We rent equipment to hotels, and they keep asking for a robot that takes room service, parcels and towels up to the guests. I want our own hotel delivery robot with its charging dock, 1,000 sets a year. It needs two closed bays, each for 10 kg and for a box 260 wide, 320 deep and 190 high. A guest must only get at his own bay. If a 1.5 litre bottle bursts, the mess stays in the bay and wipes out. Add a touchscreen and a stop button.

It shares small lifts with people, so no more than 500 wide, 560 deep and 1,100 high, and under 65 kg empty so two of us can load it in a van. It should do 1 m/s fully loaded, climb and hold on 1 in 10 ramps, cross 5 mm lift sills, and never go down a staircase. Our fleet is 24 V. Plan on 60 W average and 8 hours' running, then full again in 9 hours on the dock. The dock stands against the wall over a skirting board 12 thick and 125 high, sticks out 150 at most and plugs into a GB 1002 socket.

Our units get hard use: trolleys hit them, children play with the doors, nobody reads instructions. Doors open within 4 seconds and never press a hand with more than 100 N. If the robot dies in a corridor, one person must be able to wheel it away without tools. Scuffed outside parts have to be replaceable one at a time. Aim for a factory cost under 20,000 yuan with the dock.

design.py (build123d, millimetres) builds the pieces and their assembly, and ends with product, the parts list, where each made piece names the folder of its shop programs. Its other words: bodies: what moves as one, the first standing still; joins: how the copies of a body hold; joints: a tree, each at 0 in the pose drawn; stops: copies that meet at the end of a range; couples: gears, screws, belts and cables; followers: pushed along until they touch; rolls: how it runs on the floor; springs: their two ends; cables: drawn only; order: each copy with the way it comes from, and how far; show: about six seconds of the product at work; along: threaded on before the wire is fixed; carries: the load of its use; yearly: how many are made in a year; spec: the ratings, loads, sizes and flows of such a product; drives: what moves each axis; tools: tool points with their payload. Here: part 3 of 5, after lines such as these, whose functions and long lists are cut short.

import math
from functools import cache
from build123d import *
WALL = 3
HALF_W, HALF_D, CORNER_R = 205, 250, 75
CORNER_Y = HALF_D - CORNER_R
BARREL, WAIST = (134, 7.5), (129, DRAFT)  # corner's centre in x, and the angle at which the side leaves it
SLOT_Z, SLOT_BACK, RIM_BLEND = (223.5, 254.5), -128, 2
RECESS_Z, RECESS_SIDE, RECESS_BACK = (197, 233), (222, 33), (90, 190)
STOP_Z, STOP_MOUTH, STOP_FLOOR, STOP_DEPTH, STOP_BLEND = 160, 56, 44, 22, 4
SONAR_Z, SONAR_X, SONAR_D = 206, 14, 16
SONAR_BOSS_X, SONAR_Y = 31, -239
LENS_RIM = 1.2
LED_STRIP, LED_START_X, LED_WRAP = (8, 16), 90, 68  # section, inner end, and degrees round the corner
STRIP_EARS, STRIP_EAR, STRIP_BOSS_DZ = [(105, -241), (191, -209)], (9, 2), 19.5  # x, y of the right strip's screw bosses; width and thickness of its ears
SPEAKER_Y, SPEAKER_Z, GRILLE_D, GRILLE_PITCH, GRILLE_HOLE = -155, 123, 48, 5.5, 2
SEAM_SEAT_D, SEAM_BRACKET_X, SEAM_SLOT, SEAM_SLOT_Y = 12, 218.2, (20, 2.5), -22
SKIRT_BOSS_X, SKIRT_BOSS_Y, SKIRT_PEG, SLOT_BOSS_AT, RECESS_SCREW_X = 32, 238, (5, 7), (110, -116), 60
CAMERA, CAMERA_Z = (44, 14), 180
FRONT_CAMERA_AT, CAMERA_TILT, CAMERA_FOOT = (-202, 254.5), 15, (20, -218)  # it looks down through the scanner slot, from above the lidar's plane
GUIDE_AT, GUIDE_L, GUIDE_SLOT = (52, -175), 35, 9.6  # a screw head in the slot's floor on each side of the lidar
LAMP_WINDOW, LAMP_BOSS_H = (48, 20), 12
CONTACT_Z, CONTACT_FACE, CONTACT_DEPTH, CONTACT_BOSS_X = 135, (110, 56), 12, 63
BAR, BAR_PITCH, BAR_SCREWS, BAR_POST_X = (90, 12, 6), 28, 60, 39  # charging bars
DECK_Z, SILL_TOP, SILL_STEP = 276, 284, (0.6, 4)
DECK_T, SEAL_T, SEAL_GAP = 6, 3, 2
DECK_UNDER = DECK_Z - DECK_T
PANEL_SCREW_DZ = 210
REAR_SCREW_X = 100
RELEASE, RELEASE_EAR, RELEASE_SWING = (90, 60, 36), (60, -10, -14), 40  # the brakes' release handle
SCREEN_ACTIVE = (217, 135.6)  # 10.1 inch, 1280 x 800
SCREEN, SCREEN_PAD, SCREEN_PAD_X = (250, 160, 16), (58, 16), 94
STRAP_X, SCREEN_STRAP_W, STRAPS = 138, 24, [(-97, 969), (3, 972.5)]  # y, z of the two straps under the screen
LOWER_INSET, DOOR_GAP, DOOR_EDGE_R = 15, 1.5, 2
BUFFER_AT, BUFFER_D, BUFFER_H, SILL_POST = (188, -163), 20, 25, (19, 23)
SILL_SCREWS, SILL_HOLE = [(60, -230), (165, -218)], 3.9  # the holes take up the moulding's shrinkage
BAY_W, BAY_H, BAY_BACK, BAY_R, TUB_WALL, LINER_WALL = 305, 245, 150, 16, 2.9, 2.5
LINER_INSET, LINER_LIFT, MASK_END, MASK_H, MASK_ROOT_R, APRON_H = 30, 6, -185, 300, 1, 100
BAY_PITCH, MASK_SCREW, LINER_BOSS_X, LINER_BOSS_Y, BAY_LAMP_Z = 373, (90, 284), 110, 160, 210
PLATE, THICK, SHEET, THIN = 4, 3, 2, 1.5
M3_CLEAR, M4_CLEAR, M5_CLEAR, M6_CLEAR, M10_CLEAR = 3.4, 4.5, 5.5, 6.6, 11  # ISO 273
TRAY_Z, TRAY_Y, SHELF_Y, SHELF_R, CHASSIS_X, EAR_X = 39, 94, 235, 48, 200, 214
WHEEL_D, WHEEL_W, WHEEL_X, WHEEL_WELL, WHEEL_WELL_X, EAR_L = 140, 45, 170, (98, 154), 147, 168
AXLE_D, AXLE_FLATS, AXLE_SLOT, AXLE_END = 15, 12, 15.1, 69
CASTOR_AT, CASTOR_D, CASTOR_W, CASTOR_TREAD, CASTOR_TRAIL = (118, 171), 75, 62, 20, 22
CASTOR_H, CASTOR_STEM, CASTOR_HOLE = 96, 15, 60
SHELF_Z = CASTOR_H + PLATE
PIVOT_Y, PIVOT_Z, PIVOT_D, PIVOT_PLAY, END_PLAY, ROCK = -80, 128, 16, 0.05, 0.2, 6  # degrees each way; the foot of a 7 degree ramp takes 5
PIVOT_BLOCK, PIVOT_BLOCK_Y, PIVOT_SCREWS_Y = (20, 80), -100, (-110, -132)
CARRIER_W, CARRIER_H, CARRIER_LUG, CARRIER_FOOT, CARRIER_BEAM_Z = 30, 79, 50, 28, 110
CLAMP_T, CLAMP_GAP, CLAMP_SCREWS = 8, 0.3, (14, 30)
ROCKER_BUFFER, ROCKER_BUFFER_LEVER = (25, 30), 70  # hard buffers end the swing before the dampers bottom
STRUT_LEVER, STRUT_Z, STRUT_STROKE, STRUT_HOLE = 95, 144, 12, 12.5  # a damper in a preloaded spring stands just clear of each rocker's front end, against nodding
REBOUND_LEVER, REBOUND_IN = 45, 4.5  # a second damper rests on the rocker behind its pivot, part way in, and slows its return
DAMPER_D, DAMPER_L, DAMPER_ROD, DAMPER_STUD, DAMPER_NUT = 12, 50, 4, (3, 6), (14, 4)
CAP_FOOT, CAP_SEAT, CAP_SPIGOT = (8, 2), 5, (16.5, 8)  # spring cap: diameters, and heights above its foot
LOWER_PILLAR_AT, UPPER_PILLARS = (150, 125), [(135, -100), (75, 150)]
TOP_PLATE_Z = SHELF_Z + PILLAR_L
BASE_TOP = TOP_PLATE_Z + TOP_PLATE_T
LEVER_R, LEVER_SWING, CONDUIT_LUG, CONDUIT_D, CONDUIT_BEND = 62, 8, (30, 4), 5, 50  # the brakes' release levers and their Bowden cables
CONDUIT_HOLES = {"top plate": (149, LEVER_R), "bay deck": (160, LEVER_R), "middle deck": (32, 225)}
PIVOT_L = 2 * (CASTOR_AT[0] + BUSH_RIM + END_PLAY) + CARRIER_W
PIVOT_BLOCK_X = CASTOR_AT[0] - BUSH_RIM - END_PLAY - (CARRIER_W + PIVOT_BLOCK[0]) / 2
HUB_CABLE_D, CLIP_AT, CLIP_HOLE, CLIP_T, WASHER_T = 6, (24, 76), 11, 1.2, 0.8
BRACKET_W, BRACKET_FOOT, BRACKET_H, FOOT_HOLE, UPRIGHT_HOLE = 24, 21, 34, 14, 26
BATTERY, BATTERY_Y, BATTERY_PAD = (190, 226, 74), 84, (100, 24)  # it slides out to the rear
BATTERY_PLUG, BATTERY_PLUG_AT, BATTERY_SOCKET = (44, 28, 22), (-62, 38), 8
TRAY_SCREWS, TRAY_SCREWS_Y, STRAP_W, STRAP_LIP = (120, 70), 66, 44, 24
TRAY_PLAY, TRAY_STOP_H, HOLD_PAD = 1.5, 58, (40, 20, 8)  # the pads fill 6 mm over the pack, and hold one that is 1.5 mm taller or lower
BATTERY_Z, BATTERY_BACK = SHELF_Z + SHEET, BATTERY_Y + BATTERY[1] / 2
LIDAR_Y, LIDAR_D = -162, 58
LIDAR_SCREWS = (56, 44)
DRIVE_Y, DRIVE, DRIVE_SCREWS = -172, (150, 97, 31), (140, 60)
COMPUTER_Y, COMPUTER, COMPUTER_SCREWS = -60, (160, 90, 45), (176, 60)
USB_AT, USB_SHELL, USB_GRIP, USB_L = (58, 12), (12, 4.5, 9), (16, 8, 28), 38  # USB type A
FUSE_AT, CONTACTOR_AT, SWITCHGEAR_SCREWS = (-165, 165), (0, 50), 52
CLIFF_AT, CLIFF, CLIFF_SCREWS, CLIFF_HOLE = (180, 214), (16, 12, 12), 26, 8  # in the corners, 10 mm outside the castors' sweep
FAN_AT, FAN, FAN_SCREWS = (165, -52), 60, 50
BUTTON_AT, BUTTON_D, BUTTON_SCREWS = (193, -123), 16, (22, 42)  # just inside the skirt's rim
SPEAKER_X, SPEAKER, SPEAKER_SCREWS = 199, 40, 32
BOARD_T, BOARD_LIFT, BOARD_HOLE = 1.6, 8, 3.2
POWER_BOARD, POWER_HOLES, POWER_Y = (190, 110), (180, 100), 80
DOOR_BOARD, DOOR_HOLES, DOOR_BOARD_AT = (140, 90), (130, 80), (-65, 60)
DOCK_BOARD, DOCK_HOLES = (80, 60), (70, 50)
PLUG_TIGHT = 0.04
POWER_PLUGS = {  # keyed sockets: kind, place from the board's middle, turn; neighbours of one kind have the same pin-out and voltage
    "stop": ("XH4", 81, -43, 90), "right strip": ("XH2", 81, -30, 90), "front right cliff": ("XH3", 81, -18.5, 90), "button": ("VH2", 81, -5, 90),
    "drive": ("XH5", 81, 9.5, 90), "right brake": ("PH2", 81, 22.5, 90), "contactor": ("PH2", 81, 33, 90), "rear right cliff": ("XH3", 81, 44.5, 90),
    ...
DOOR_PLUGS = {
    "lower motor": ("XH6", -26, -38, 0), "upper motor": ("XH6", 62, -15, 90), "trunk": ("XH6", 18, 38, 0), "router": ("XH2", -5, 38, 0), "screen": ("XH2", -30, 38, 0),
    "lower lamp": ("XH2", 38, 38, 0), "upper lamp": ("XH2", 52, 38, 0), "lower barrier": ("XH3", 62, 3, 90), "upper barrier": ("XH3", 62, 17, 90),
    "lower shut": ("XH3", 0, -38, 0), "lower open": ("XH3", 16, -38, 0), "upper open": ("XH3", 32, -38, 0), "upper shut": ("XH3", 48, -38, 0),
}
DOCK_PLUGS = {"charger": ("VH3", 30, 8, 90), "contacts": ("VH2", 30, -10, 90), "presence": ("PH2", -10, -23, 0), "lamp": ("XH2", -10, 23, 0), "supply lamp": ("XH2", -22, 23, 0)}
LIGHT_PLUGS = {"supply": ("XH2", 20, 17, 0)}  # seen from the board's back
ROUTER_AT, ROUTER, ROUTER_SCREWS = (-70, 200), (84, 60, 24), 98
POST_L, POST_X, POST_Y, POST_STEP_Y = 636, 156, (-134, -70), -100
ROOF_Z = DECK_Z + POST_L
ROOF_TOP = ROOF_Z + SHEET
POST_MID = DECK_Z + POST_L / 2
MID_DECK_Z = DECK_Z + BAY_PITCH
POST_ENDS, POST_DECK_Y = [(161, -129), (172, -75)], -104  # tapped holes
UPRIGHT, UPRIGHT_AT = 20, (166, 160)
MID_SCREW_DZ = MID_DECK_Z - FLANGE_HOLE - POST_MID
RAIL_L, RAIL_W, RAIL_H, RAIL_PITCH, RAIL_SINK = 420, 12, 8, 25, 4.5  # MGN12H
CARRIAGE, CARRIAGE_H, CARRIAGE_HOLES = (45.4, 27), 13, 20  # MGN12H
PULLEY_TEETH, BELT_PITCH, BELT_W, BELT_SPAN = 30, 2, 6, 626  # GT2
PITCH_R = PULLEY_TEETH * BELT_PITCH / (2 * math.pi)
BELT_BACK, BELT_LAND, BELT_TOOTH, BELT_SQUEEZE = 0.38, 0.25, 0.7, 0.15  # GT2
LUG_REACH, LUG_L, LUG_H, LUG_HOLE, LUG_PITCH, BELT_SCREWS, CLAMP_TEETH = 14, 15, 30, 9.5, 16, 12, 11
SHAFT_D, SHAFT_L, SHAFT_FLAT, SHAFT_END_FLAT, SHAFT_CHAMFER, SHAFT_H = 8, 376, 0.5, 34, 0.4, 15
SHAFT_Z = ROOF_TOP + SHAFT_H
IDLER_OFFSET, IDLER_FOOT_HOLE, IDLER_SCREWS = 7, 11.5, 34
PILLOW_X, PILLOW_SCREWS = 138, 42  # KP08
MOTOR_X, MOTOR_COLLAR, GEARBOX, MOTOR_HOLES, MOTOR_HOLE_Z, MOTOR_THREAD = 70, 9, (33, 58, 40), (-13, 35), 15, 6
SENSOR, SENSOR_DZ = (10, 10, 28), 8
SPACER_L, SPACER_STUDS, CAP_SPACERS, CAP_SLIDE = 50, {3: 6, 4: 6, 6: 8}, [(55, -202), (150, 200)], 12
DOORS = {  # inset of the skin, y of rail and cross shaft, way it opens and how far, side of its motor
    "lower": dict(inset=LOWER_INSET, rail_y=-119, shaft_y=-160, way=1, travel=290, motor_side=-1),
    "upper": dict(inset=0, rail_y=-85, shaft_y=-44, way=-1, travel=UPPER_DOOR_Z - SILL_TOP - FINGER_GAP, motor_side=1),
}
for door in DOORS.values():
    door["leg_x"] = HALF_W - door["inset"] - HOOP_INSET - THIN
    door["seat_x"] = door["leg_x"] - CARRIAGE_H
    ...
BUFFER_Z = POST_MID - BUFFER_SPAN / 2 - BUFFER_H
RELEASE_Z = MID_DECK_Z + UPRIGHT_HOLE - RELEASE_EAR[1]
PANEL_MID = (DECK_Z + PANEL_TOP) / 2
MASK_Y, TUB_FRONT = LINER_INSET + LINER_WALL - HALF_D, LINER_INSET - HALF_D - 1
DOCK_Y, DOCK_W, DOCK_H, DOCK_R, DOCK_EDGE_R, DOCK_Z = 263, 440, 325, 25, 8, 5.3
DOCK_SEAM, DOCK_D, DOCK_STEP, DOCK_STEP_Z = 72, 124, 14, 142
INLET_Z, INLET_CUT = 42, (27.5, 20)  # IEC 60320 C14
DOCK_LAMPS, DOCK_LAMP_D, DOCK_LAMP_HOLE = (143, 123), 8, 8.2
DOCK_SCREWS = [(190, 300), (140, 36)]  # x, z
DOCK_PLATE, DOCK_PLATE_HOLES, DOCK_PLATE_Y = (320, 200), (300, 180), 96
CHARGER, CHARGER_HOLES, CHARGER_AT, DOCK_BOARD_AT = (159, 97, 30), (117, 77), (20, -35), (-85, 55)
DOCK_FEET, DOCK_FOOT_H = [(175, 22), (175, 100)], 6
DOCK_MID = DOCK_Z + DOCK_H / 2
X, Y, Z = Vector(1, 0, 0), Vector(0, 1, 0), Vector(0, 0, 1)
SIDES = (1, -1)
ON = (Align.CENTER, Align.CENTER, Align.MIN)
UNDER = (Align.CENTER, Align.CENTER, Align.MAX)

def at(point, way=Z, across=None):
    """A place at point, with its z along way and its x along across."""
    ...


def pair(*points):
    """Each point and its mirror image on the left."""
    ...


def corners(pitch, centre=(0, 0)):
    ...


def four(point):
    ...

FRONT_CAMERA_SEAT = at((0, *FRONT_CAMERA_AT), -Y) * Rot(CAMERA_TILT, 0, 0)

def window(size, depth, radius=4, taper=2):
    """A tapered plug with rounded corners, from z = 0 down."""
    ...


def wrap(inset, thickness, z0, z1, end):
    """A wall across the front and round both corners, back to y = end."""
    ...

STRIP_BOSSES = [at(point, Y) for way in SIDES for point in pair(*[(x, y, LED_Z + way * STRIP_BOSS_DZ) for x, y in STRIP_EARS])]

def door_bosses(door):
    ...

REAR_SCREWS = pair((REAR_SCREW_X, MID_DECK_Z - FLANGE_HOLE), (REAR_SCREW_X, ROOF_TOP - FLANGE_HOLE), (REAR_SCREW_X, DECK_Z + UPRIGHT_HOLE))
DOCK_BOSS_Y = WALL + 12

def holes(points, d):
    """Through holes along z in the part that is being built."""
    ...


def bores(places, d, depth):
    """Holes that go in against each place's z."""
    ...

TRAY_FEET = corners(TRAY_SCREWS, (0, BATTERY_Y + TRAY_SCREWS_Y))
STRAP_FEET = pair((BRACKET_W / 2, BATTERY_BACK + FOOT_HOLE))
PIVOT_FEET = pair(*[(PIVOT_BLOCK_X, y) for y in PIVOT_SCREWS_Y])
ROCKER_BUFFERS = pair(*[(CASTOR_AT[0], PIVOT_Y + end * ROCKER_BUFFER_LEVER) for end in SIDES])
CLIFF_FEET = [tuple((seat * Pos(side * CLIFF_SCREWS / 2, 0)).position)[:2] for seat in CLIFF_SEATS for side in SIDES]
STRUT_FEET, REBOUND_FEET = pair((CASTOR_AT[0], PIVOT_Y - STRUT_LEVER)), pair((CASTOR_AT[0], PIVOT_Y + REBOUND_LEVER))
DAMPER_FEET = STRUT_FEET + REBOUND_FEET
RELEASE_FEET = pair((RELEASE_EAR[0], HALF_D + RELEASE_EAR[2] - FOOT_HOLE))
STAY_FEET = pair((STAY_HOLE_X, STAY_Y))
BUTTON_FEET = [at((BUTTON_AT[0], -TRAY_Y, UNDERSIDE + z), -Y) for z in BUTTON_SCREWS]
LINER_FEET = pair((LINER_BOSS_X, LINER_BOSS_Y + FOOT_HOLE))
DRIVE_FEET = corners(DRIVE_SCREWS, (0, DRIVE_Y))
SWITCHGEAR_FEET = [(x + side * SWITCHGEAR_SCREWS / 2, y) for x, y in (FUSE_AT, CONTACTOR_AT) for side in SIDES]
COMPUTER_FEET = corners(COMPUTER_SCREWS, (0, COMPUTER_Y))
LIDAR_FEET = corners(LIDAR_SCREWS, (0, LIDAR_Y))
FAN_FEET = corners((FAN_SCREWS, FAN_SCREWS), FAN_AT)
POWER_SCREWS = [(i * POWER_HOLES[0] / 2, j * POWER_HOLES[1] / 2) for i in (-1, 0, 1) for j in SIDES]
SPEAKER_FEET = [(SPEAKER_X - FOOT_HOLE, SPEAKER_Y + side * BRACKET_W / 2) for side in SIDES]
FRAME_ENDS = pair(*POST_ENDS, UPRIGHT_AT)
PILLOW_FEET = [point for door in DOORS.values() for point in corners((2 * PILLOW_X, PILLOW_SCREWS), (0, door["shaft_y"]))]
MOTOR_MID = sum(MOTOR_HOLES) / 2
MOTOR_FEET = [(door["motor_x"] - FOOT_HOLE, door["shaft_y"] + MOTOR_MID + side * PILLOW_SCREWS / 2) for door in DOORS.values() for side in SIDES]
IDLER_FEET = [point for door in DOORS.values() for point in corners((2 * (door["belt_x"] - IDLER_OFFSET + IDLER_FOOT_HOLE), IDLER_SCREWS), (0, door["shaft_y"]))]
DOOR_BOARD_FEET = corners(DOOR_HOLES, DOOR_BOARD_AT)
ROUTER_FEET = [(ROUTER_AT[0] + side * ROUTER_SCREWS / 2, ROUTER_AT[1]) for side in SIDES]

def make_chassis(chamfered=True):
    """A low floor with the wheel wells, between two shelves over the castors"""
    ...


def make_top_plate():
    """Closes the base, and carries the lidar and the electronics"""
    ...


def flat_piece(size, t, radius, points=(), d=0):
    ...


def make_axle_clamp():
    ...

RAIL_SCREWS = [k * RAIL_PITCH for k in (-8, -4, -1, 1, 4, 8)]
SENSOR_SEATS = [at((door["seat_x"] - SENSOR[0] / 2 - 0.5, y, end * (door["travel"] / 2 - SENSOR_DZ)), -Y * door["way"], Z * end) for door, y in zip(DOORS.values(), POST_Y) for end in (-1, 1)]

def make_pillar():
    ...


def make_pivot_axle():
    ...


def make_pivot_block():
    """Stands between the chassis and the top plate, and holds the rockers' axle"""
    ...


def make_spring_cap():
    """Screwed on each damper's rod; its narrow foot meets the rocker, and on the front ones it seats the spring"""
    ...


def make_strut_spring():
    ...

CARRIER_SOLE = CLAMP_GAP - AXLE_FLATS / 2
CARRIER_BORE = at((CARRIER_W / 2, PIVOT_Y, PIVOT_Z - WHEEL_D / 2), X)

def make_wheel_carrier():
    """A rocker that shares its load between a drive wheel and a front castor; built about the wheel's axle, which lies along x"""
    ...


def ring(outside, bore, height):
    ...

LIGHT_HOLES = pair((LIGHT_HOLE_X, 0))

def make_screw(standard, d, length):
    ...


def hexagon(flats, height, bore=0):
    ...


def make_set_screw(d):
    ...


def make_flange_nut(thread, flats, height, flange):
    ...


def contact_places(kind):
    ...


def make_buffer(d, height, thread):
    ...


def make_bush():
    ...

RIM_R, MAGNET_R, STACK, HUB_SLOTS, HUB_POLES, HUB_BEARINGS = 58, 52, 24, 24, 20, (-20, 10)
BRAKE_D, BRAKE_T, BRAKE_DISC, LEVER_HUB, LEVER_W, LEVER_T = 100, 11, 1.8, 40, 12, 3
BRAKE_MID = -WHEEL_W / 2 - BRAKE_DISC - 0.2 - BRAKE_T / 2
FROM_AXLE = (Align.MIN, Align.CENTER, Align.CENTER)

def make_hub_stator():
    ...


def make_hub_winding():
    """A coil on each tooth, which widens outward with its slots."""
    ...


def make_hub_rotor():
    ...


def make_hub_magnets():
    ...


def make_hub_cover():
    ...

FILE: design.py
def make_hub_brake_lever():
    """Turned either way, its ramps lift the brake off the disc; the brake's springs turn it back."""
    with BuildPart() as lever:
        with Locations((0, 0, BRAKE_MID)):
            Cylinder(LEVER_HUB / 2, LEVER_T)
            Box(LEVER_R + 6, LEVER_W, LEVER_T, align=FROM_AXLE)
            Hole(AXLE_D / 2 + 0.5)
    return lever.part


def make_tyre():
    with BuildPart() as tyre:
        Cylinder(WHEEL_D / 2, WHEEL_W)
        fillet(tyre.edges().filter_by(GeomType.CIRCLE), 6)
        Hole(RIM_R)
        with Locations((0, 0, -9), (0, 0, 7)):
            add(ring(WHEEL_D + 2, WHEEL_D - 4, 2), mode=Mode.SUBTRACT)
    return tyre.part


# ---------------------------------------------------------------- damper and release handle

DAMPER_Z, PISTON_D, PISTON_H, ROD_GUIDE = CAP_SPIGOT[1] + STRUT_STROKE, 8, 4, 12  # heights from the foot of the spring cap
PADDLE_AT, PADDLE_H, PADDLE_ARM = Vector(0, -22, -12), 31, 16
PADDLE_AXIS = at(PADDLE_AT, X)


def make_damper():
    with BuildPart() as body:
        with Locations((0, 0, DAMPER_Z)):
            Cylinder(DAMPER_D / 2, DAMPER_L, align=ON)
            chamfer(body.edges().filter_by(GeomType.CIRCLE), 0.6)
            Cylinder(DAMPER_ROD / 2 + 0.03, ROD_GUIDE, align=ON, mode=Mode.SUBTRACT)
        with Locations((0, 0, DAMPER_Z + ROD_GUIDE)):
            Cylinder(PISTON_D / 2 + 0.03, PISTON_H + STRUT_STROKE, align=ON, mode=Mode.SUBTRACT)
    return body.part


def make_damper_rod():
    with BuildPart() as piston:
        with Locations((0, 0, CAP_SPIGOT[1])):
            Cylinder(DAMPER_ROD / 2, STRUT_STROKE + ROD_GUIDE, align=ON)
            Cylinder(DAMPER_STUD[0] / 2, DAMPER_STUD[1], align=UNDER)
        with Locations((0, 0, DAMPER_Z + ROD_GUIDE)):
            Cylinder(PISTON_D / 2, PISTON_H, align=ON)
    return piston.part


def make_release_case():
    """Its face lies on z = 0, flush with the rear panel; both cables leave it toward -y."""
    (length, width, depth), (ear_x, *ear), (cable_x, cable_y) = RELEASE, RELEASE_EAR, CONDUIT_HOLES["middle deck"]
    with BuildPart() as case:
        add(flat_piece((length, width), -depth, 4))
        add(Pos(0, *ear) * flat_piece((2 * ear_x + 14, 14), EAR, 3, pair((ear_x, 0)), M4_CLEAR))
        add(flat_piece((length - 2 * WALL, width - 2 * WALL), WALL - depth, 2), mode=Mode.SUBTRACT)
        with Locations(PADDLE_AXIS):
            Cylinder(2.05, length - 2, mode=Mode.SUBTRACT)
        bores([at(point, -Y) for point in pair((cable_x, -width / 2, cable_y - HALF_D))], CONDUIT_D, WALL)
    return case.part


def make_release_paddle():
    """A bell crank: the fingers pull its upper edge out, and its arm lifts both cables."""
    length = RELEASE[0] - 2 * WALL - 4
    with BuildPart() as paddle:
        with Locations(PADDLE_AXIS):
            Cylinder(4, length)
            Cylinder(2, RELEASE[0] - 2.2)
        with Locations(PADDLE_AT):
            Box(length, PADDLE_H, WALL, align=(Align.CENTER, Align.MIN, Align.CENTER))
            Box(length, WALL, PADDLE_ARM, align=UNDER)
    return paddle.part


# ---------------------------------------------------------------- castor, about its swivel, trailing toward +x

CASTOR_AXLE = (CASTOR_TRAIL, 0, CASTOR_D / 2 - CASTOR_H)
CASTOR_GAP = CASTOR_W - 2 * CASTOR_TREAD


def make_castor_stem():
    with BuildPart() as stem:
        Cylinder(5, CASTOR_STEM, align=ON)
        chamfer(stem.edges().group_by(Axis.Z)[-1], 1)
        add(hexagon(19, -6))
        Cylinder(5, 36, align=UNDER)
    return stem.part

def make_castor_fork():
    with BuildPart() as fork:
        with BuildSketch(Plane.XZ):
            with Locations((CASTOR_TRAIL, CASTOR_AXLE[2])):
                Circle(CASTOR_D / 2 - 9)
            Polygon((0, -10), (0, CASTOR_AXLE[2]), (CASTOR_TRAIL + 20, CASTOR_AXLE[2] + 18), (12, -10), align=None)
        extrude(amount=CASTOR_GAP / 2 - 0.3, both=True)
        with Locations((0, 0, -6.1)):
            Cylinder(CASTOR_GAP / 2 - 0.5, 36, align=UNDER)
            Cylinder(15, 12, align=UNDER)
        with Locations(at(CASTOR_AXLE, Y)):
            Hole(4.05)
        Cylinder(5.05, 36.2, align=UNDER, mode=Mode.SUBTRACT)
    return fork.part


def make_castor_wheels():
    with BuildPart() as wheels:
        with Locations(*[at((0, 0, side * CASTOR_W / 2), -Z * side) for side in SIDES]):
            Cylinder(CASTOR_D / 2 - 7, CASTOR_TREAD, align=ON)
            add(ring(CASTOR_D - 22, 18, 2), mode=Mode.SUBTRACT)
        Cylinder(4, CASTOR_GAP)
    return wheels.part


def make_castor_tread():
    with BuildPart() as tread:
        Cylinder(CASTOR_D / 2, CASTOR_TREAD, align=ON)
        fillet(tread.edges().filter_by(GeomType.CIRCLE), 4)
        Hole(CASTOR_D / 2 - 7)
    return tread.part


# ---------------------------------------------------------------- bought parts of the door drives

PULLEY_HUB, PULLEY_W, PULLEY_FLANGE, PILLOW_FOOT, PILLOW_COLLAR = 7, 9, 22, 5, 9.5


def make_rail():
    with BuildPart() as rail:
        Box(RAIL_L, RAIL_W, RAIL_H, align=ON)
        with Locations(*[Pos(0, side * RAIL_W / 2, RAIL_H - 3) * Rot(45, 0, 0) for side in SIDES]):
            Box(RAIL_L, 1.5, 1.5, mode=Mode.SUBTRACT)
        with Locations((0, 0, RAIL_H)):
            with GridLocations(RAIL_PITCH, 0, RAIL_L // RAIL_PITCH + 1, 1):
                CounterBoreHole(1.75, 3, RAIL_SINK)
    return rail.part


def make_carriage():
    with BuildPart() as carriage:
        with Locations((0, 0, 3)):
            Box(CARRIAGE[0] - 13, CARRIAGE[1], CARRIAGE_H - 3, align=ON)
            Box(CARRIAGE[0], CARRIAGE[1] - 1, CARRIAGE_H - 3.5, align=ON)
        Box(CARRIAGE[0], RAIL_W + 0.1, RAIL_H + 0.05, align=ON, mode=Mode.SUBTRACT)
        with Locations(*[Pos(0, side * (RAIL_W / 2 + 0.05), RAIL_H - 3) * Rot(45, 0, 0) for side in SIDES]):
            Box(CARRIAGE[0], 1.45, 1.45)
        bores([(x, y, CARRIAGE_H) for x, y in corners((CARRIAGE_HOLES, CARRIAGE_HOLES))], 3, 4.5)
    return carriage.part


@cache
def toothed_wheel():
    """A GT2 wheel between two flanges, centred on z = 0."""
    with BuildPart() as wheel:
        with BuildSketch():
            Circle(PITCH_R - BELT_LAND)
            with PolarLocations(PITCH_R - BELT_LAND, PULLEY_TEETH):
                Rectangle(2 * BELT_TOOTH + 0.1, 1.25, mode=Mode.SUBTRACT)
        extrude(amount=PULLEY_W / 2, both=True)
        with Locations(*[(0, 0, side * (PULLEY_W - 1) / 2) for side in SIDES]):
            Cylinder(PULLEY_FLANGE / 2, 1)
    return wheel.part


def make_pulley():
    with BuildPart() as pulley:
        add(toothed_wheel())
        Cylinder(8, PULLEY_W / 2 + PULLEY_HUB, align=UNDER)
        Hole(SHAFT_D / 2 + 0.01)
        bores([at((8, 0, -(PULLEY_W + PULLEY_HUB) / 2), X)], 4, 8)
    return pulley.part


def make_idler():
    with BuildPart() as idler:
        add(toothed_wheel())
        Hole(4.03)
        Cylinder(5.05, 4.1, mode=Mode.SUBTRACT)
    return idler.part


def make_idler_core():
    with BuildPart() as core:
        Cylinder(4, 2 * (IDLER_OFFSET - SHEET))
        Cylinder(5, 4)
        Hole(2.1)
    return core.part


def belt_point(s, out):
    """The point that lies s along the belt's pitch line and out from it."""
    arc, radius = math.pi * PITCH_R, PITCH_R + out
    half, s = divmod(s, BELT_SPAN + arc)
    turn = max(s - BELT_SPAN, 0) / PITCH_R
    x, y = min(s, BELT_SPAN) + radius * math.sin(turn), radius * math.cos(turn)
    return (BELT_SPAN - x, -y) if half else (x, y)


def make_belt():
    teeth = 2 * BELT_SPAN // BELT_PITCH + PULLEY_TEETH
    tooth = [(-0.6, 0), (-0.3, BELT_TOOTH), (0.3, BELT_TOOTH), (0.6, 0)]
    inside = [belt_point((k + 0.5) * BELT_PITCH + along, -BELT_LAND - depth) for k in range(teeth) for along, depth in tooth]
    with BuildSketch() as back:
        SlotCenterPoint((BELT_SPAN / 2, 0), (BELT_SPAN, 0), 2 * (PITCH_R + BELT_BACK))
    with BuildPart() as belt:
        extrude(Pos(0, 0, -BELT_W / 2) * Face(back.face().outer_wire(), [Wire.make_polygon(inside)]), amount=BELT_W, dir=Z, clean=False)
    return belt.part


def make_pillow_block():
    with BuildPart() as block:
        Box(13, PILLOW_SCREWS + 13, PILLOW_FOOT, align=ON)
        with Locations(at((0, 0, SHAFT_H), X)):
            Cylinder(13.5, 13)
            Cylinder(6.03, 13, mode=Mode.SUBTRACT)
            Cylinder(8.05, 5.1, mode=Mode.SUBTRACT)
        holes([(0, side * PILLOW_SCREWS / 2) for side in SIDES], 5)
    return block.part


def make_pillow_ring():
    with BuildPart() as inner:
        with Locations((0, 0, 2.5)):
            Cylinder(6, 19)
        Cylinder(8, 5)
        Hole(SHAFT_D / 2 + 0.01)
        bores([at((0, 6, PILLOW_COLLAR), Y)], 3, 6)
    return inner.part


def make_door_motor():
    """The hollow output lies along x; the mounting face is x = 0 and the motor points to +y."""
    thick, length, height = GEARBOX
    with BuildPart() as motor:
        with Locations((thick / 2, MOTOR_MID, 0)):
            Box(thick, length, height)
        fillet(motor.edges().filter_by(Axis.X), 3)
        with Locations(at((thick / 2, MOTOR_MID + length / 2, 0), Y)):
            Cylinder(15.5, 44, align=ON)
            Cylinder(14, 54, align=ON)  # encoder cap
            Cylinder(8, 64, align=ON)  # knob on the worm, to wind the door by hand; drawn with the case
        bores([at((thick, 0, 0), X)], 12.06, thick)
        bores([at((thick / 2 + 5, 0, 0), X)], 30.2, 10.2)
        bores([at((0, y, side * MOTOR_HOLE_Z), -X) for y in MOTOR_HOLES for side in SIDES], 4, MOTOR_THREAD)
    return motor.part


def make_door_motor_output():
    thick = GEARBOX[0]
    with BuildPart() as output:
        with Locations(at((thick + MOTOR_COLLAR, 0, 0), X)):
            Cylinder(6, thick + MOTOR_COLLAR - 1, align=UNDER)
            Cylinder(8, MOTOR_COLLAR - 0.5, align=UNDER)
        with Locations(at((thick / 2 - 0.1, 0, 0), X)):
            Cylinder(15, 10)  # worm wheel
            Hole(SHAFT_D / 2 + 0.01)
        bores([(thick + MOTOR_COLLAR / 2, 0, 8)], 4, 8)
    return output.part


def make_brush_strip():
    """Closes the gap between the doors."""
    return wrap(WALL, LOWER_INSET - WALL - 0.5, 0, 7, -CORNER_Y - 3)


def make_bay_seal():
    """Stuck round the foot of the lower liner's mask, where the sill squeezes it."""
    return wrap(LINER_INSET - SEAL_T, SEAL_T, 0, SILL_TOP - DECK_Z, MASK_END)


def make_end_switch():
    with BuildPart() as switch:
        with Locations((SENSOR_DZ / 2, 0, 0)):
            Box(*SENSOR[::-1], align=ON)
        with Locations((0, 0, SENSOR[0])):
            CounterBoreHole(BOARD_HOLE / 2, 3, 3.2)
    return switch.part


# ---------------------------------------------------------------- bought electrics

EAR = 2  # thickness of the fixing ears of cased units


def cased_unit(size, screws, fins=0):
    """A case on a base plate that reaches out to its screws."""
    length, width, height = size
    with BuildPart() as unit:
        Box(length, width, height, align=ON)
        fillet(unit.edges().filter_by(Axis.Z), 3)
        add(flat_piece((2 * screws[0][0] + 10, width), EAR, 3, screws, M4_CLEAR))
        if fins:
            with Locations((0, 0, height)):
                with GridLocations((length - 12) / fins, 0, fins, 1):
                    Box(5, width, 7, align=UNDER, mode=Mode.SUBTRACT)
    return unit.part


USB_PORTS = [at(point, -Y) for point in pair((USB_AT[0], -COMPUTER[1] / 2 - 2, USB_AT[1]))]  # on each side of the lidar


def make_usb_plug(tight=PLUG_TIGHT):
    width, height, depth = USB_SHELL
    with BuildPart() as plug:  # USB type A
        with Locations((0, 0, 3)):
            Box(width + tight, height + tight, depth + 3, align=UNDER)
            Box(*USB_GRIP, align=ON)
            Cylinder(3, USB_L - 3, align=ON)
    return plug.part


def make_computer():
    with BuildPart() as computer:
        add(cased_unit(COMPUTER, corners(COMPUTER_SCREWS), 16))
        with Locations(*[(x, COMPUTER[1] / 2, 26) for x in (-68, -45, -20, 20, 54)], *pair((USB_AT[0], -COMPUTER[1] / 2, USB_AT[1]))):
            Box(16, 4, 12)  # sockets
        add([port * make_usb_plug(0) for port in USB_PORTS], mode=Mode.SUBTRACT)
    return computer.part


def make_wheel_drive():
    with BuildPart() as drive:
        add(cased_unit((DRIVE[0] - 24, *DRIVE[1:]), corners(DRIVE_SCREWS), 12))
        with Locations((0, DRIVE[1] / 2, 15)):
            with GridLocations(24, 0, 5, 1):
                Box(20, 4, 12)  # plug-in terminals
    return drive.part


def make_fuse_holder():
    return cased_unit((30, 56, 28), pair((SWITCHGEAR_SCREWS / 2, 0)))


def make_contactor():
    return cased_unit((38, 56, 46), pair((SWITCHGEAR_SCREWS / 2, 0)))


def make_router():
    with BuildPart() as router:
        add(cased_unit(ROUTER, pair((ROUTER_SCREWS / 2, 0))))
        with Locations(*pair((30, -15))):
            Cylinder(4.5, 58, align=ON)  # aerials
    return router.part


BATTERY_PORT = at((BATTERY_PLUG_AT[0], BATTERY[1] / 2 + BATTERY_SOCKET, BATTERY_PLUG_AT[1]), Y)


def make_battery_plug(tight=PLUG_TIGHT):
    length, width, height = BATTERY_PLUG
    with BuildPart() as plug:
        add(flat_piece((length, width), height, 3))
        with BuildSketch() as nose:
            Rectangle(length - 8 + tight, width - 8 + tight)
            chamfer(nose.vertices().group_by(Axis.X)[0], 5)  # key
        extrude(amount=-BATTERY_SOCKET)
    return plug.part


def make_battery():
    with BuildPart() as battery:
        Box(*BATTERY, align=ON)
        fillet(battery.edges(), 4)
        Box(BATTERY[0] - 40, BATTERY[1], 3, align=ON, mode=Mode.SUBTRACT)  # leaves two runners
        with BuildSketch(Plane.XY.offset(BATTERY[2] / 2)):  # handle
            with Locations((58, BATTERY[1] / 2)):
                RectangleRounded(66, 52, 8)
                RectangleRounded(56, 42, 3, mode=Mode.SUBTRACT)
        extrude(amount=8, both=True)
        with Locations(BATTERY_PORT):  # shrouded socket
            add(flat_piece(BATTERY_PLUG[:2], -BATTERY_SOCKET, 3))
            add(make_battery_plug(0), mode=Mode.SUBTRACT)
    return battery.part


def make_cliff_sensor():
    with BuildPart() as sensor:
        add(cased_unit(CLIFF, pair((CLIFF_SCREWS / 2, 0))))
        Cylinder(CLIFF_HOLE / 2 - 0.5, PLATE, align=UNDER)  # optics
    return sensor.part


def make_camera():
    """Its ears lie on z = 0, and it looks along +z"""
    with BuildPart() as camera:
        add(flat_piece((2 * SONAR_BOSS_X + 10, CAMERA[1] + 2), -BOARD_T, 2, pair((SONAR_BOSS_X, 0)), BOARD_HOLE))
        add(flat_piece(CAMERA, HALF_D + SONAR_Y - 1, 4))
    return camera.part


def make_led_strip():
    """The right one, as it lies on the back of its lens; z = 0 is its middle"""
    inset = WALL + LENS_RIM + LED_STRIP[0] / 2
    with BuildPart() as strip:
        with BuildLine() as path:
            Line((LED_START_X, inset - HALF_D), (BARREL[0], inset - HALF_D))
            CenterArc((BARREL[0], -CORNER_Y), CORNER_R - inset, -90, LED_WRAP)
        with BuildSketch(Plane(at(path.line @ 0, X))):
            Rectangle(*LED_STRIP)
        sweep(path=path.line)
    return strip.part


def make_lidar():
    with BuildPart() as lidar:
        Cylinder(LIDAR_D / 2, SLOT_Z[0] + 4 - BASE_TOP, align=ON)
        Cylinder(LIDAR_D / 2 - 4, SLOT_Z[1] - 6 - BASE_TOP, align=ON)
        fillet(lidar.edges().group_by(Axis.Z)[-1], 3)
        add(flat_piece((LIDAR_SCREWS[0] + 8, LIDAR_D + 1), 3, 4, corners(LIDAR_SCREWS), M3_CLEAR))
    return lidar.part


def make_sonar():
    """Its board lies on z = 0, and both transducers look along +z."""
    with BuildPart() as sonar:
        add(flat_piece((2 * SONAR_BOSS_X + 10, 20), -BOARD_T, 2, pair((SONAR_BOSS_X, 0)), BOARD_HOLE))
        Box(12, 6, 8, align=UNDER)
        with Locations(*pair((SONAR_X, 0))):
            Cylinder(SONAR_D / 2 - 3, HALF_D + SONAR_Y - 1, align=ON)
    return sonar.part


STOP_HEAD, STOP_RISE, STOP_TRAVEL, STOP_BEHIND = 30, 24, 4, 30


def make_stop_body():
    with BuildPart() as body:
        Cylinder(10, 8, align=ON)
        Cylinder(8, 12, align=UNDER)
        Box(11, 11, STOP_BEHIND, align=UNDER)
        with Locations((0, 0, 8)):
            Cylinder(6.1, 12, align=UNDER, mode=Mode.SUBTRACT)
    return body.part


def make_stop_head():
    with BuildPart() as head:
        with Locations((0, 0, STOP_RISE)):
            Cylinder(STOP_HEAD / 2, STOP_RISE - 8 - STOP_TRAVEL, align=UNDER)
            fillet(head.edges().group_by(Axis.Z)[-1], 4)
            Cylinder(6, STOP_RISE, align=UNDER)
            Cylinder(8, 0.6, align=UNDER, mode=Mode.SUBTRACT)
    return head.part


def make_power_button():
    with BuildPart() as button:
        Cylinder(BUTTON_D / 2 + 1.5, 1.5, align=ON)
        Cylinder(BUTTON_D / 2 - 2, 2, align=ON)
        Cylinder(BUTTON_D / 2, 28, align=UNDER)
    return button.part


def make_speaker():
    with BuildPart() as speaker:
        add(flat_piece((SPEAKER, SPEAKER), EAR, 4, corners((SPEAKER_SCREWS, SPEAKER_SCREWS)), M3_CLEAR))
        Cone(11, 17, 8, align=UNDER)
        Cylinder(11, 17, align=UNDER)
        with Locations((0, 0, EAR)):
            Cone(6, 16, 6, align=UNDER, mode=Mode.SUBTRACT)
    return speaker.part


def make_fan():
    with BuildPart() as fan:
        add(flat_piece((FAN, FAN), 15, 4, corners((FAN_SCREWS, FAN_SCREWS)), M4_CLEAR))
        Hole(FAN / 2 - 1.5)
        Cylinder(14, 2, align=ON)
        Cylinder(4, 12, align=ON)
        with PolarLocations(21, 3):
            Box(17, 3, 2, align=ON)
    return fan.part


def make_fan_rotor():
    with BuildPart() as rotor:
        with Locations((0, 0, 8.5)):
            Cylinder(14, 12)
            with PolarLocations(20, 7):
                Box(14, 13, 1, rotation=(35, 0, 0))
        Cylinder(4.05, 12.1, align=ON, mode=Mode.SUBTRACT)
    return rotor.part


def make_screen():
    """The glass lies on z = 0."""
    with BuildPart() as screen:
        add(flat_piece(SCREEN[:2], -SCREEN[2], 6))
        Box(SCREEN_ACTIVE[0] + 3, SCREEN_ACTIVE[1] + 3, 1, align=UNDER, mode=Mode.SUBTRACT)
    return screen.part


def make_screen_glass():
    with BuildPart() as glass:
        Box(*SCREEN_ACTIVE, 1, align=UNDER)
    return glass.part


def make_charger():
    length, width, height = CHARGER
    with BuildPart() as charger:
        Box(length, width, height, align=ON)
        with Locations((length / 2, 0, height)):
            Box(30, width, 28, mode=Mode.SUBTRACT)  # step for the terminals
        with Locations((-10, 0, height)):
            with GridLocations(10, 0, 12, 1):
                Box(4, width - 20, 2, mode=Mode.SUBTRACT)
        bores([at((x, y, 0), -Z) for x, y in corners(CHARGER_HOLES)], 3, 4)
    return charger.part


def make_dock_contact_body():
    with BuildPart() as body:
        with Locations(at((0, 0, -CONTACT_DEPTH), -Z)):
            add(window(CONTACT_FACE, CONTACT_DEPTH))
            add(flat_piece((2 * CONTACT_BOSS_X + 14, CONTACT_FACE[1] + 6), WALL, 5, pair((CONTACT_BOSS_X, 0)), M4_CLEAR))
            Box(100, 50, 16, align=ON)
    return body.part


def make_dock_contact():
    return flat_piece((BAR[0] / 2, BAR[1] - 2), DOCK_Y - HALF_D - BAR[2] + 1, 3)


INLET_DEPTH, CORD_PLUG_L = 26, 55


def make_inlet():
    with BuildPart() as inlet:  # IEC 60320 C14
        add(flat_piece((31, 24), 3, 2))
        Box(INLET_CUT[0] - 0.2, INLET_CUT[1] - 0.2, 18, align=UNDER)
        with BuildSketch(Plane.YZ):  # snaps
            Polygon((-10.8, -WALL - 0.25), (-9.5, -10), (9.5, -10), (10.8, -WALL - 0.25), align=None)
        extrude(amount=5, both=True)
        with Locations((0, 0, 3)):
            Box(24, 16, 17, align=UNDER, mode=Mode.SUBTRACT)
        with Locations((0, 0, -18)):
            with GridLocations(7, 0, 3, 1):
                Box(0.8, 6.3, INLET_DEPTH - 18, align=UNDER)  # tabs
    return inlet.part


def make_inlet_boot():
    with BuildPart() as boot:  # stretched over the inlet's body
        with Locations((0, 0, -11)):
            add(flat_piece([size + 2.4 for size in INLET_CUT], -INLET_DEPTH, 1.5))
            Box(*[0.94 * size for size in INLET_CUT], INLET_DEPTH - 1.4, align=UNDER, mode=Mode.SUBTRACT)
        Hole(3)
    return boot.part


def make_cord_plug():
    with BuildPart() as plug:  # IEC 60320 C13
        for z, size in ((3, (25, 18, 3)), (20, (24, 17, 4)), (34, (14, 13, 6))):
            with BuildSketch(Plane.XY.offset(z)):
                RectangleRounded(*size)
        loft(ruled=True)
        with Locations((0, 0, 3)):
            Box(24 + PLUG_TIGHT, 16 + PLUG_TIGHT, 16, align=UNDER)
        Cylinder(4.5, CORD_PLUG_L, align=ON)
        with Locations(*[(0, 0, z) for z in range(38, CORD_PLUG_L, 5)]):
            Cylinder(5.8, 3)
    return plug.part


def make_mains_plug():
    with BuildPart() as plug:  # GB 1002
        Box(36, 32, 28, align=(Align.MIN, Align.CENTER, Align.MIN))
        fillet(plug.edges().filter_by(Axis.X), 6)
        with Locations(Pos(45, 0, 22), Pos(45, 7, 10) * Rot(30, 0, 0), Pos(45, -7, 10) * Rot(-30, 0, 0)):
            Box(18, 1.5, 6.3)
    return plug.part


def make_dock_lamp():
    with BuildPart() as lamp:
        Cylinder(DOCK_LAMP_D / 2 + 1.5, 3, align=ON)
        fillet(lamp.edges().group_by(Axis.Z)[-1], 2.5)
        Cylinder(DOCK_LAMP_D / 2, 16, align=UNDER)
        with Locations((0, 0, -WALL - 0.2)):
            Cylinder(DOCK_LAMP_D / 2 + 1.5, 2, align=UNDER)
    return lamp.part


def make_dock_foot():
    with BuildPart() as foot:
        Cone(6.7, 8, DOCK_FOOT_H, align=UNDER)
    return foot.part


# ---------------------------------------------------------------- where each copy stands


def stand(points, z, way=Z):
    return [at((x, y, z), way) for x, y in points]


def each(places, *locals_):
    return [place * local for place in places for local in locals_]


HERE, TURNED, DOCK = Location(), Rot(0, 0, 180), Pos(0, DOCK_Y, 0)
DOOR_SIDES = [(door, side) for door in DOORS.values() for side in SIDES]
HUBS = [at((side * WHEEL_X, 0, WHEEL_D / 2), X * side) for side in SIDES]
CARRIERS = stand(pair((CASTOR_AT[0], 0)), WHEEL_D / 2)
AXLE_CLAMPS = each(CARRIERS, at((0, 0, -AXLE_FLATS / 2), -Z))
PIVOT_BLOCKS = stand(pair((PIVOT_BLOCK_X, PIVOT_BLOCK_Y)), SHELF_Z)
PIVOT_ENDS = [at((side * PIVOT_L / 2, PIVOT_Y, PIVOT_Z), X * side) for side in SIDES]
STRUTS, REBOUNDS = stand(STRUT_FEET, STRUT_Z), stand(REBOUND_FEET, WHEEL_D / 2 + CARRIER_SOLE + CARRIER_H)
CASTORS = [at((x, y, CASTOR_H), Z, -Y) for x, y in four(CASTOR_AT)]
CASTOR_TREADS = each(CASTORS, *[at(CASTOR_AXLE, Y * side) * Pos(0, 0, CASTOR_GAP / 2) for side in SIDES])
BAYS = [Pos(0, 0, DECK_Z), Pos(0, 0, MID_DECK_Z)]
RAILS = [at((side * door["seat_x"], door["rail_y"], POST_MID), X * side, Z) for door, side in DOOR_SIDES]
CARRIAGES = [at((side * door["seat_x"], door["rail_y"], door["z"]), X * side, Z) for door, side in DOOR_SIDES]
PULLEYS = [at((side * door["belt_x"], door["shaft_y"], SHAFT_Z), X * side, Z) for door, side in DOOR_SIDES]
IDLERS = each(PULLEYS, Pos(-BELT_SPAN, 0, 0))
LUGS = [at((side * door["leg_x"], door["lug_y"], door["z"]), -X * side, Y * door["way"]) for door, side in DOOR_SIDES]
BELT_CLAMPS = each(LUGS, at((0, 0, LUG_REACH), -X, Z))
PILLOWS = [Pos(side * PILLOW_X, door["shaft_y"], ROOF_TOP) for door, side in DOOR_SIDES]
PILLOW_RINGS = [at((side * PILLOW_X, door["shaft_y"], SHAFT_Z), -X * side, -Y * side) for door, side in DOOR_SIDES]
MOTORS = [Pos(door["motor_x"], door["shaft_y"], SHAFT_Z) for door in DOORS.values()]
SWITCHES = each([Pos(0, 0, POST_MID)], *SENSOR_SEATS)
SPEAKER_SEAT = at((SPEAKER_X, SPEAKER_Y, SPEAKER_Z), X)
STOP_SEAT = at((0, STOP_DEPTH - HALF_D, STOP_Z), -Y)
SONAR_SEAT, CAMERA_SEAT = at((0, SONAR_Y, SONAR_Z), -Y), at((0, -SONAR_Y, CAMERA_Z), Y)
CONTACT_SEAT, DOCK_CONTACT_SEAT = at((0, HALF_D, CONTACT_Z), Y, -X), at((0, DOCK_Y, CONTACT_Z), -Y)
BAR_SEATS = each([CONTACT_SEAT], *[Pos(0, side * BAR_PITCH / 2, -1) for side in SIDES])
BAR_POSTS = each(BAR_SEATS, at((BAR_POST_X, 0, 0), -Z, -X))
TERMINALS = each(BAR_POSTS, Pos(0, 0, BOARD_LIFT))
TRAY_SEAT, BATTERY_SEAT = Pos(0, BATTERY_Y, SHELF_Z), Pos(0, BATTERY_Y, BATTERY_Z)
HOLD_PADS = stand([(0, BATTERY_Y + end * (BATTERY[1] / 2 - STRAP_LIP + HOLD_PAD[1] / 2)) for end in (-1, 1)], TOP_PLATE_Z, -Z)
COMPUTER_SEAT, RELEASE_SEAT = Pos(0, COMPUTER_Y, BASE_TOP), at((0, HALF_D, RELEASE_Z), Y, -X)
USB_PLUGS = each([COMPUTER_SEAT], *USB_PORTS)
CLIPS = [at((side * CLIP_AT[0], PLATE - TRAY_Y, CLIP_AT[1]), Y, X * side) for side in SIDES]
WASHERS = {
    "clips": each(CLIPS, Pos(CLIP_HOLE, 0, 2 * CLIP_T)),
    "computer": stand(COMPUTER_FEET, BASE_TOP + EAR),
    "guides": stand(pair(GUIDE_AT), BASE_TOP + GUIDE_L),
    **{name: [MOTORS[k] * at((-SHEET, y, MOTOR_HOLE_Z), -X) for y in MOTOR_HOLES] for k, name in enumerate(DOORS)},
}
LAMP_SEATS = [at((0, RECESS_BACK[1] - WALL, sum(RECESS_Z) / 2), -Y), *each(BAYS, at((0, BAY_BACK, BAY_LAMP_Z), Y))]
LAMP_BOARDS = each(LAMP_SEATS, at((0, 0, LAMP_BOSS_H + BOARD_T), -Z))
DOCK_PLATE_SEAT = DOCK * at((0, DOCK_PLATE_Y, DOCK_MID), -Y)
INLET_SEAT = DOCK * at((DOCK_W / 2, DOCK_SEAM - INLET_CUT[0] / 2, INLET_Z), X)
POWER_SEAT, DOOR_BOARD_SEAT = Pos(0, POWER_Y, BASE_TOP + BOARD_LIFT), Pos(*DOOR_BOARD_AT, ROOF_Z + BOARD_LIFT)
DOCK_BOARD_SEAT, CHARGER_SEAT = DOCK_PLATE_SEAT * Pos(*DOCK_BOARD_AT, BOARD_LIFT), DOCK_PLATE_SEAT * Pos(*CHARGER_AT, SHEET)
MAINS_PLUG_AT = (650, 550, 0)
BRACKETS = {
    "low seam": [at((side * SEAM_BRACKET_X, 0, TRAY_Z), Z, -X * side) for side in SIDES],
    "high seam": [at((side * SEAM_BRACKET_X, 0, BASE_TOP), Z, -X * side) for side in SIDES],
    "front skirt": [at(point, -Z, Y) for point in pair((SKIRT_BOSS_X, -SKIRT_BOSS_Y, CASTOR_H))],
    "rear skirt": [at(point, -Z, -Y) for point in pair((SKIRT_BOSS_X, SKIRT_BOSS_Y, CASTOR_H))],
    "recess": [at(point, Z, -Y) for point in pair((RECESS_SCREW_X, RECESS_BACK[1] - WALL, BASE_TOP))],
    "slot": [at(point, -Z, Y) for point in pair((*SLOT_BOSS_AT, DECK_UNDER))],
    "rear panel": [at(point, Z, -Y) for point in pair((REAR_SCREW_X, HALF_D - WALL, DECK_Z))],
    "release": [at(point, Z, -Y) for point in pair((RELEASE_EAR[0], HALF_D + RELEASE_EAR[2], MID_DECK_Z))],
    "lower bay": [at(point, Z, Y) for point in pair((LINER_BOSS_X, LINER_BOSS_Y, DECK_Z))],
    "upper bay": [at(point, Z, Y) for point in pair((LINER_BOSS_X, LINER_BOSS_Y, MID_DECK_Z))],
    **{
        name: [at((side * (UPRIGHT_AT[0] + UPRIGHT_HOLE), UPRIGHT_AT[1] + UPRIGHT / 2 + THICK, PANEL_MID + end * PANEL_SCREW_DZ), -X * side, -Y) for end in SIDES]
        for name, side in (("right panel", 1), ("left panel", -1))
    },
}
IN_FOOT, IN_UPRIGHT, BEHIND_UPRIGHT = Pos(FOOT_HOLE, 0, THICK), at((THICK, 0, UPRIGHT_HOLE), X), at((0, 0, UPRIGHT_HOLE), -X)
LINED, NUTTED = ("slot", "lower bay", "upper bay"), ("low seam", "high seam", "rear skirt", "recess", "rear panel", "release")
PANELS = ("right panel", "left panel")
MASK_NUTS = each(BAYS, *[at((x, MASK_Y + SHEET, z), Y) for x, z in pair(MASK_SCREW)])
REAR_NUTS = [at((x, HALF_D - WALL - SHEET, z), -Y) for x, z in REAR_SCREWS[:4]]
BLOCK_SCREWS = stand(pair((CONTACT_BOSS_X, 0)), -CONTACT_DEPTH - WALL, -Z)
SET_SCREW_TOP = SHAFT_D / 2 - SHAFT_FLAT + 4

USES = {  # pieces that serve in several places: use, places
    "Cover bracket": BRACKETS,
    "Light board": {"rear": LAMP_BOARDS[:1], "lower bay": LAMP_BOARDS[1:2], "upper bay": LAMP_BOARDS[2:]},
    "Pillar": {"lower": stand(pair(LOWER_PILLAR_AT), SHELF_Z), "upper": stand(pair(*UPPER_PILLARS), BASE_TOP)},
    "Door buffer": {"sill": stand(pair(BUFFER_AT), BUFFER_Z), "roof": stand(pair(BUFFER_AT), ROOF_Z - SPACER_L, -Z)},
    "Washer": WASHERS,
    "Clinch standoff": {"roof": stand(DOOR_BOARD_FEET, ROOF_Z), "dock": each([DOCK_PLATE_SEAT], *stand(corners(DOCK_HOLES, DOCK_BOARD_AT), 0))},
    "Clinch nut": {
        **{use: each(BRACKETS[use], IN_UPRIGHT) for use in NUTTED},
        "middle deck": MASK_NUTS[:2] + REAR_NUTS[:2] + stand(LINER_FEET + RELEASE_FEET, MID_DECK_Z - SHEET, -Z),
        "roof": MASK_NUTS[2:] + REAR_NUTS[2:] + stand(PILLOW_FEET + MOTOR_FEET + ROUTER_FEET + STAY_FEET, ROOF_Z, -Z),
    },
    "Set screw": {
        name: each(PULLEYS[2 * k : 2 * k + 2], at((SET_SCREW_TOP, 0, -(PULLEY_W + PULLEY_HUB) / 2), X)) + [MOTORS[k] * Pos(GEARBOX[0] + MOTOR_COLLAR / 2, 0, SET_SCREW_TOP)]
        for k, name in enumerate(DOORS)
    },
    "Screw M3x5": {
        **{
            name: each(CARRIAGES[2 * k : 2 * k + 2], *stand(corners((CARRIAGE_HOLES, CARRIAGE_HOLES)), CARRIAGE_H + THIN))
            + each(LUGS[2 * k : 2 * k + 2], *stand([(LUG_HOLE, side * LUG_PITCH / 2) for side in SIDES], -THIN, -Z))
            for k, name in enumerate(DOORS)
        },
        "speaker": each([SPEAKER_SEAT], *stand(corners((SPEAKER_SCREWS, SPEAKER_SCREWS)), EAR)),
        "charger": each([CHARGER_SEAT], *stand(corners(CHARGER_HOLES), -SHEET, -Z)),
        "terminals": each(TERMINALS, Pos(0, 0, 0.8)),
        "front camera": each([FRONT_CAMERA_SEAT], *stand(pair((SONAR_BOSS_X, 0)), 0)),
    },

    "Screw M3x6": {
        **{name: each(BELT_CLAMPS[2 * k : 2 * k + 2], *stand(pair((BELT_SCREWS / 2, 0)), THICK)) for k, name in enumerate(DOORS)},
        "power board": each([POWER_SEAT], *stand(POWER_SCREWS, BOARD_T)),
        "door board": each([DOOR_BOARD_SEAT], *stand(corners(DOOR_HOLES), BOARD_T)),
        "dock board": each([DOCK_BOARD_SEAT], *stand(corners(DOCK_HOLES), BOARD_T)),
    },
    "Screw M3x8": {
        "rails": each(RAILS, *[Pos(along, 0, RAIL_H - RAIL_SINK) for along in RAIL_SCREWS]),
        "lidar": stand(LIDAR_FEET, BASE_TOP + 3),
        "stays": stand(STAY_FEET, DECK_Z),
        "sill": stand(pair(*SILL_SCREWS), DECK_Z + LINER_WALL),
        "bars": each([CONTACT_SEAT], *stand(corners((BAR_SCREWS, BAR_PITCH)), -WALL, -Z)),
    },
    "Screw M4x6": {
        "battery": stand(STRAP_FEET, SHELF_Z + SHEET),
        "tray": stand(TRAY_FEET, SHELF_Z + SHEET),
        "button": each(BUTTON_FEET, Pos(0, 0, SHEET)),
        "chassis units": stand(DRIVE_FEET + CLIFF_FEET + SWITCHGEAR_FEET[:2], SHELF_Z + EAR) + stand(SWITCHGEAR_FEET[2:], TRAY_Z + EAR),
        "motors": stand(MOTOR_FEET, ROOF_TOP + SHEET),
        "router": stand(ROUTER_FEET, ROOF_TOP + EAR),
    },
    "Screw M4x8": {
        **{use: each(BRACKETS[use], IN_FOOT) for use in ("front skirt", *LINED, *NUTTED)},
        "idlers": stand(IDLER_FEET, DECK_Z + SHEET),
        "camera bracket": stand(pair(CAMERA_FOOT), DECK_UNDER - THICK, -Z),
        "release handle": each(BRACKETS["release"], BEHIND_UPRIGHT * Pos(0, 0, EAR)),
        "speaker": stand(SPEAKER_FEET, TOP_PLATE_Z - THICK, -Z),
        **{use: each(places, Pos(0, 0, WASHER_T)) for use, places in WASHERS.items()},
        "sill buffers": stand(pair(BUFFER_AT), BUFFER_Z - LINER_WALL, -Z),
        "roof buffers": stand(pair(BUFFER_AT), ROOF_TOP),
        "masks": each(MASK_NUTS, at((0, 0, -SHEET - LINER_WALL), -Z)),
        "back": [at((x, HALF_D, z), Y) for x, z in REAR_SCREWS],
        "stays": stand(STAY_FEET, ROOF_TOP + THICK),
    },
    "Screw M4x10": {
        "middle deck": [at((side * (POST_X - SHEET), y, POST_MID + MID_SCREW_DZ), -X * side) for y in (POST_DECK_Y, UPRIGHT_AT[1]) for side in SIDES],
        "pillow blocks": stand(PILLOW_FEET, ROOF_TOP + PILLOW_FOOT),
        "side panels": each(BRACKETS["right panel"] + BRACKETS["left panel"], BEHIND_UPRIGHT),
        "recess": each(BRACKETS["recess"], BEHIND_UPRIGHT * Pos(0, 0, WALL)),
    },
    "Screw M4x20": {"fan": stand(FAN_FEET, BASE_TOP + 15), "rear skirt": each(BRACKETS["rear skirt"], BEHIND_UPRIGHT * Pos(0, 0, HALF_D - SKIRT_BOSS_Y))},
    "Screw M6x12": {"cap": stand(pair(CAP_SPACERS[1]), ROOF_Z, -Z), "pivot": each(PIVOT_ENDS, Pos(0, 0, SHEET)), "buffers": stand(ROCKER_BUFFERS, BASE_TOP)},
    "Screw M5x16": {"deck": stand(FRAME_ENDS, DECK_UNDER, -Z), "roof": stand(FRAME_ENDS, ROOF_TOP)},
    "Screw M6x16": {
        "pivot blocks": stand(PIVOT_FEET, CASTOR_H, -Z),
        "lower pillars": stand(pair(LOWER_PILLAR_AT), CASTOR_H, -Z),
        "upper pillars": stand(pair(*UPPER_PILLARS), TOP_PLATE_Z, -Z),
        "top plate": stand(PIVOT_FEET + pair(LOWER_PILLAR_AT), BASE_TOP),
        "deck": stand(pair(*UPPER_PILLARS), DECK_Z),
    },
    "Small tapping screw": {
        **{name: each(door_bosses(door), Pos(0, 0, THIN)) for name, door in DOORS.items()},
        **{use: each([seat], *stand(pair((SONAR_BOSS_X, 0)), -BOARD_T, -Z)) for use, seat in (("sonar", SONAR_SEAT), ("camera", CAMERA_SEAT))},
        **{use: each([board], *stand(LIGHT_HOLES, 0, -Z)) for use, board in zip(("rear", "lower bay", "upper bay"), LAMP_BOARDS)},
        "light strips": each(STRIP_BOSSES, Pos(0, 0, STRIP_EAR[1])),
    },
    "Large tapping screw": {
        **{use: each(BRACKETS[use], IN_UPRIGHT) for use in LINED},
        **{use: each(BRACKETS[use], IN_FOOT) for use in PANELS},
        "screen": [at(point, -Z) for y, z in STRAPS for point in pair((STRAP_X, y, z - THICK))],
        "contacts": each([CONTACT_SEAT], *BLOCK_SCREWS),
        "dock contacts": each([DOCK_CONTACT_SEAT], *BLOCK_SCREWS),
        "dock plate": each([DOCK_PLATE_SEAT], *stand(corners(DOCK_PLATE_HOLES), SHEET)),
        "dock": [DOCK * at((x, DOCK_BOSS_Y + LINER_WALL, z), Y) for x, z in pair(*DOCK_SCREWS)],
    },
}
BOARDS = {  # copy: the face that carries its sockets, and these
    "Power board-1": (POWER_SEAT * Pos(0, 0, BOARD_T), POWER_PLUGS),
    "Door board-1": (DOOR_BOARD_SEAT * Pos(0, 0, BOARD_T), DOOR_PLUGS),
    "Dock board-1": (DOCK_BOARD_SEAT * Pos(0, 0, BOARD_T), DOCK_PLUGS),
    **{f"Light board-{n}": (seat * at((0, 0, 0), -Z), LIGHT_PLUGS) for n, seat in enumerate(LAMP_BOARDS, 1)},
}
KINDS = ("PH2", "XH2", "XH3", "XH4", "XH5", "XH6", "VH2", "VH3")
for kind in KINDS:
    USES[f"Socket {kind}"] = USES[f"Plug {kind}"] = {
        board: [face * Pos(x, y) * Rot(0, 0, turn) for its_kind, x, y, turn in plugs.values() if its_kind == kind] for board, (face, plugs) in BOARDS.items()
    }
    USES[f"Contact {kind}"] = {board: each(places, *contact_places(kind)) for board, places in USES[f"Socket {kind}"].items()}


def everywhere(piece, shape):
    return [place * shape for places in USES[piece].values() for place in places]


def copies(shape, places):
    return [place * shape for place in places]


if __name__ == "__main__":
    assembly = Compound(children=[
        HERE * make_chassis(),  # Chassis-1
        Pos(0, 0, TOP_PLATE_Z) * make_top_plate(),  # Top plate-1
        *everywhere("Pillar", make_pillar()),  # Pillar
        *copies(make_castor_stem(), CASTORS),  # Castor stem
        *copies(make_castor_fork(), CASTORS),  # Castor fork
        *copies(make_castor_wheels(), each(CASTORS, at(CASTOR_AXLE, Y))),  # Castor wheels
        *copies(make_castor_tread(), CASTOR_TREADS),  # Castor tread
        *copies(make_flange_nut(10, 15, 10, 21.8), each(CASTORS[:2], Pos(0, 0, PLATE))),  # Castor nut
        *copies(make_pivot_block(), PIVOT_BLOCKS),  # Pivot block
        PIVOT_ENDS[0] * Pos(0, 0, -PIVOT_L) * make_pivot_axle(),  # Pivot axle-1
        *copies(make_set_screw(6), [at(point, Y) for point in pair((PIVOT_BLOCK_X, PIVOT_Y + (PIVOT_D - PIVOT_PLAY) / 2 + 6, PIVOT_Z))]),  # Large set screw
        *copies(ring(22, M6_CLEAR, SHEET), PIVOT_ENDS),  # Pivot washer
        *copies(make_buffer(*ROCKER_BUFFER, 6), stand(ROCKER_BUFFERS, TOP_PLATE_Z, -Z)),  # Rocker buffer
        *copies(make_damper(), STRUTS + each(REBOUNDS, Pos(0, 0, -REBOUND_IN))),  # Damper
        *copies(make_damper_rod(), STRUTS + REBOUNDS),  # Damper rod
        *copies(hexagon(*DAMPER_NUT, DAMPER_D), stand(DAMPER_FEET, BASE_TOP) + stand(DAMPER_FEET, TOP_PLATE_Z, -Z)),  # Damper nut
        *copies(make_strut_spring(), each(STRUTS, Pos(0, 0, CAP_SEAT))),  # Strut spring
        *copies(make_spring_cap(), STRUTS + REBOUNDS),  # Spring cap
        *copies(make_wheel_carrier(), CARRIERS),  # Wheel carrier
        *copies(make_bush(), each(CARRIERS, CARRIER_BORE, CARRIER_BORE * at((0, 0, -CARRIER_W), -Z))),  # Bush
        *copies(make_axle_clamp(), AXLE_CLAMPS),  # Axle clamp
        *copies(make_screw("ISO4762", 6, 20), each(AXLE_CLAMPS, *stand(corners(CLAMP_SCREWS), CLAMP_T))),  # Screw M6x20
        *copies(make_hub_stator(), HUBS),  # Hub stator
        *copies(make_hub_winding(), HUBS),  # Hub winding
        *copies(ring(48, 20, BOARD_T), each(HUBS, at((0, 0, -2), -Z))),  # Hub encoder
        *copies(ring(32, AXLE_D + 0.06, 9), each(HUBS, *[Pos(0, 0, z) for z in HUB_BEARINGS])),  # Hub bearing
        *copies(make_hub_rotor(), HUBS),  # Hub rotor
        *copies(make_hub_magnets(), HUBS),  # Hub magnets
        *copies(make_hub_cover(), HUBS),  # Hub cover
